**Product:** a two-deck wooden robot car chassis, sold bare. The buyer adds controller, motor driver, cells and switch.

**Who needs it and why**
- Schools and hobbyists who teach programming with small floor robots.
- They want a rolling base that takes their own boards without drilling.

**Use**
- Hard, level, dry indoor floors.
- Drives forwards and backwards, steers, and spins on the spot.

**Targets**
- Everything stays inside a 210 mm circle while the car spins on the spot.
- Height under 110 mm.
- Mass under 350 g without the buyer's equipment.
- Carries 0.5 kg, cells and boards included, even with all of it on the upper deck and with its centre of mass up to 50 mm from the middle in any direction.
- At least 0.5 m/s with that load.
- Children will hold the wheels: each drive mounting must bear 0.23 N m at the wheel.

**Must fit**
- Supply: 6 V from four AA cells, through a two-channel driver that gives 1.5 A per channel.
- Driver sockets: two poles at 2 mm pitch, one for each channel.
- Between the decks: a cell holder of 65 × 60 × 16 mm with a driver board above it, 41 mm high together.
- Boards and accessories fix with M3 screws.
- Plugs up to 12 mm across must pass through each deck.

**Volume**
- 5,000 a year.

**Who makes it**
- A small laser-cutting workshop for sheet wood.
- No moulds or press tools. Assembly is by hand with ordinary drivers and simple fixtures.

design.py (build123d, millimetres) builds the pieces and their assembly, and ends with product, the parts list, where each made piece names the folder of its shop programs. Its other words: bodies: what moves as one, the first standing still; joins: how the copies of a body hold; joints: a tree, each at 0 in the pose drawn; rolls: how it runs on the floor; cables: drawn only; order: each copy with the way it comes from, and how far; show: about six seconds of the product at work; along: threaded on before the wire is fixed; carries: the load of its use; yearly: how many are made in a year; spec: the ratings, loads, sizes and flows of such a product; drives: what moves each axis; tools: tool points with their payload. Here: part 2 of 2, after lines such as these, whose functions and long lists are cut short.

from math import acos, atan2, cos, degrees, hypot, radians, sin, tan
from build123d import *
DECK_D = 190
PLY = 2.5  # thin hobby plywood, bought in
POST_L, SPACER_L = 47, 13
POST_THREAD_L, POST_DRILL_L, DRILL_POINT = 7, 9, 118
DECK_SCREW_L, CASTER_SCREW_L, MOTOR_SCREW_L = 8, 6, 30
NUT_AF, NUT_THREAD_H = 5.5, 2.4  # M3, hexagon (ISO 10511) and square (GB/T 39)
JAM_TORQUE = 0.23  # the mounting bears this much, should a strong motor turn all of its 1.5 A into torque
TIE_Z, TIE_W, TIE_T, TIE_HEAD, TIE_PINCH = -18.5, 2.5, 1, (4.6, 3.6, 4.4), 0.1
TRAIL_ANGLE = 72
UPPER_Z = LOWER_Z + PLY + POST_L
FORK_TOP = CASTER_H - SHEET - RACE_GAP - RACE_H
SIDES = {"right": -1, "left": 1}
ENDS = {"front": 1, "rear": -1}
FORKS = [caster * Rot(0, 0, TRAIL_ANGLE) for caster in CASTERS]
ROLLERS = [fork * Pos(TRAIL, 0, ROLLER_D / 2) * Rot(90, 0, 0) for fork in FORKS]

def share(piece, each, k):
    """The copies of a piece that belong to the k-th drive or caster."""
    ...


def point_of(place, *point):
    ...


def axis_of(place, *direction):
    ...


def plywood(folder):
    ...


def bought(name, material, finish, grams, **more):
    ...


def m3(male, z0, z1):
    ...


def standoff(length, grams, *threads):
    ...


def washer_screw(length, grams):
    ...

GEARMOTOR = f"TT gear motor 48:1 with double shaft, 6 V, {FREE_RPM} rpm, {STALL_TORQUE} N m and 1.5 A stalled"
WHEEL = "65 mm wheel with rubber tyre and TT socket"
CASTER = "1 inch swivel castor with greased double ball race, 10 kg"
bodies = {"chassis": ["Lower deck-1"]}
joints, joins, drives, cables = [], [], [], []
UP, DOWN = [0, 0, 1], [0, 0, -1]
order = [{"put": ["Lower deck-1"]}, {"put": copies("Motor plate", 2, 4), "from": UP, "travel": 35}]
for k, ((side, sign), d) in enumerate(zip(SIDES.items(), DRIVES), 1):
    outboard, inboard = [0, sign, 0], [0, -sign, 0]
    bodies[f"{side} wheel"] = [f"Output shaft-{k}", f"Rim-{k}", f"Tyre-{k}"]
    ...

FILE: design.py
for k, (end, fork_at, roller_at) in enumerate(zip(ENDS, FORKS, ROLLERS), 1):
    bodies[f"{end} fork"] = [f"Caster fork-{k}", f"Roller axle-{k}"]
    bodies[f"{end} roller"] = [f"Roller-{k}"]
    joints += [{"name": f"{end} swivel", "type": "hinge", "on": "chassis", "moves": f"{end} fork", "at": point_of(fork_at, 0, 0, FORK_TOP), "axis": UP},
               {"name": f"{end} roller", "type": "hinge", "on": f"{end} fork", "moves": f"{end} roller", "at": point_of(roller_at, 0, 0, 0), "axis": axis_of(roller_at, 0, 0, 1)}]
    order += [
        # With the fork swivelled to trail along x, a straight driver reaches all four screws
        {"group": f"{end} caster", "steps": [
            {"put": [f"{piece}-{k}" for piece in ("Caster plate", "Caster fork", "Retaining cup", "Swivel rivet", "Roller axle", "Roller")]},
            {"put": share("Spacer", 4, k), "from": UP, "travel": 10},
            {"put": share("Caster screw", 4, k), "from": DOWN, "travel": 10}]},
        {"put": [f"@{end} caster"], "from": DOWN, "travel": 20},
        {"put": share("Deck screw", 4, k + 2), "from": UP, "travel": 12}]

order += [{"put": share("Post", 4, 1), "from": UP, "travel": 10}, {"put": share("Deck screw", 4, 2), "from": DOWN, "travel": 12},
          *[{"put": [f"Rim-{k}", f"Tyre-{k}"], "from": [0, sign, 0], "travel": 35} for k, sign in enumerate(SIDES.values(), 1)],
          {"put": ["Upper deck-1"], "from": UP, "travel": 10}, {"put": share("Deck screw", 4, 1), "from": UP, "travel": 12}]

product = {
    "name": "Two-deck wooden robot car chassis",
    "yearly": 5000,
    "pieces": {
        "Lower deck": plywood("lower_deck"),
        "Upper deck": plywood("upper_deck"),
        "Motor plate": plywood("motor_plate"),
        "Post": standoff(POST_L, 6, m3(False, 0, POST_THREAD_L), m3(False, POST_L, POST_L - POST_THREAD_L)),
        "Spacer": standoff(SPACER_L, 1.2, m3(False, 0, SPACER_L)),
        "Rim": bought(WHEEL, "ABS", "#d8d414 plastic", 11),
        "Tyre": bought(WHEEL, "rubber NR", "black rubber", 21),
        # The case weighs with its gears, the can with its magnets and rotor, the caster's plate with its balls
        "Gear case": bought(GEARMOTOR, "ABS", "#e6c814 plastic", 5.5),
        "Gear cover": bought(GEARMOTOR, "ABS", "#e6c814 plastic", 3.2),
        "Case screw": bought(GEARMOTOR, "steel", "zinc steel", 0.45),
        "Output shaft": bought(GEARMOTOR, "acetal (POM)", "white plastic", 1.5),
        "Motor can": bought(GEARMOTOR, "steel", "zinc steel", 16.4),
        "Motor cap": bought(GEARMOTOR, "nylon", "black plastic", 0.8),
        "Motor brush": bought(GEARMOTOR, "phosphor bronze", "copper", 0.025),
        "Motor strap": bought(GEARMOTOR, "TPU", "clear", 0.5),
        "Caster plate": bought(CASTER, "steel", "zinc steel", 8.5),
        "Caster fork": bought(CASTER, "steel", "zinc steel", 6.7),
        "Retaining cup": bought(CASTER, "steel", "zinc steel", 0.9),
        "Swivel rivet": bought(CASTER, "steel", "zinc steel", 0.8),
        "Roller axle": bought(CASTER, "steel", "zinc steel", 2),
        "Roller": bought(CASTER, "PP", "white plastic", 5),
        "Cable tie": bought(f"cable tie {TIE_W} x 100", "nylon", "white plastic", 0.25),
        "Motor plug": bought("JST PHR-2 plug, 2 A, on red and black leads", "nylon", "white plastic", 0.8),
        "Motor fuse": bought("resettable fuse, radial disc, 0.40 A hold, 0.80 A trip, in a heat-shrink sleeve", "PP", "black plastic", 0.5),
        "Deck screw": washer_screw(DECK_SCREW_L, 0.8),
        "Caster screw": washer_screw(CASTER_SCREW_L, 0.7),
        "Motor screw": {"bought": f"ISO7045 M3x{MOTOR_SCREW_L}"},
        "Motor nut": {"bought": "ISO10511 M3"},
        "Square nut": bought("square nut M3, GB/T 39", "steel", "zinc steel", 0.45, threads=[m3(False, 0, NUT_THREAD_H)]),
    },
    "bodies": bodies,
    "joins": joins,
    "joints": joints,
    "drives": drives,
    "tools": [{"on": "Upper deck-1", "at": [0, 0, UPPER_Z + PLY], "payload_kg": 0.5}],
    # It stands on both tyres and leans under a degree onto one roller; it is drawn level
    "rolls": {"along": [1, 0, 0], "wheels": [["right wheel", "Tyre-1"], ["left wheel", "Tyre-2"], ["front roller", "Roller-1"], ["rear roller", "Roller-2"]]},
    # Motor rail: 6 V, 3 A at most, from the buyer's four AA cells through a switch (the only stop) and a dual H-bridge; the chassis is sold without them.
    # Each motor's red lead has its own resettable fuse (0.40 A hold, 0.80 A trip, 0.5 to 1.3 ohm), which a motor stalled at full voltage opens; one fuse on the rail would not.
    # By the instructions the buyer's program takes 2 s from rest to full voltage and as long back, and spins and turns at 40% of it or less.
    # Right motor: channel A, through Motor plug-1, Motor fuse-1 and a red and a black lead of 0.2 mm2, soldered to its tags; 0.15 A unloaded, 0.40 A at the rated torque, 1.3 A stalled until the fuse opens.
    # Left motor: channel B, through Motor plug-2, Motor fuse-2 and the same leads. The buyer draws both plugs up through the rear cable holes.
    # There is no brake, encoder, sensor or fan.
    "cables": cables,
    "order": order,
    "show": [{"move": {"roll": 60, **{f"{end} swivel": 180 - TRAIL_ANGLE for end in ENDS}}, "seconds": 1},
             {"move": {"roll": 300}, "seconds": 2},
             {"move": {"roll": 240, **{f"{end} swivel": 360 - TRAIL_ANGLE for end in ENDS}}, "seconds": 1},
             {"move": {"roll": 0}, "seconds": 2}],
    "carries": [{"on": ["Upper deck-1"], "newtons": 5}],
    "spec": {"size": [DECK_D, DECK_D, 98], "volts": 6, "grams": 290,
             "loads": [{"joint": drive["joint"], "newton_metres": JAM_TORQUE} for drive in drives]},
}
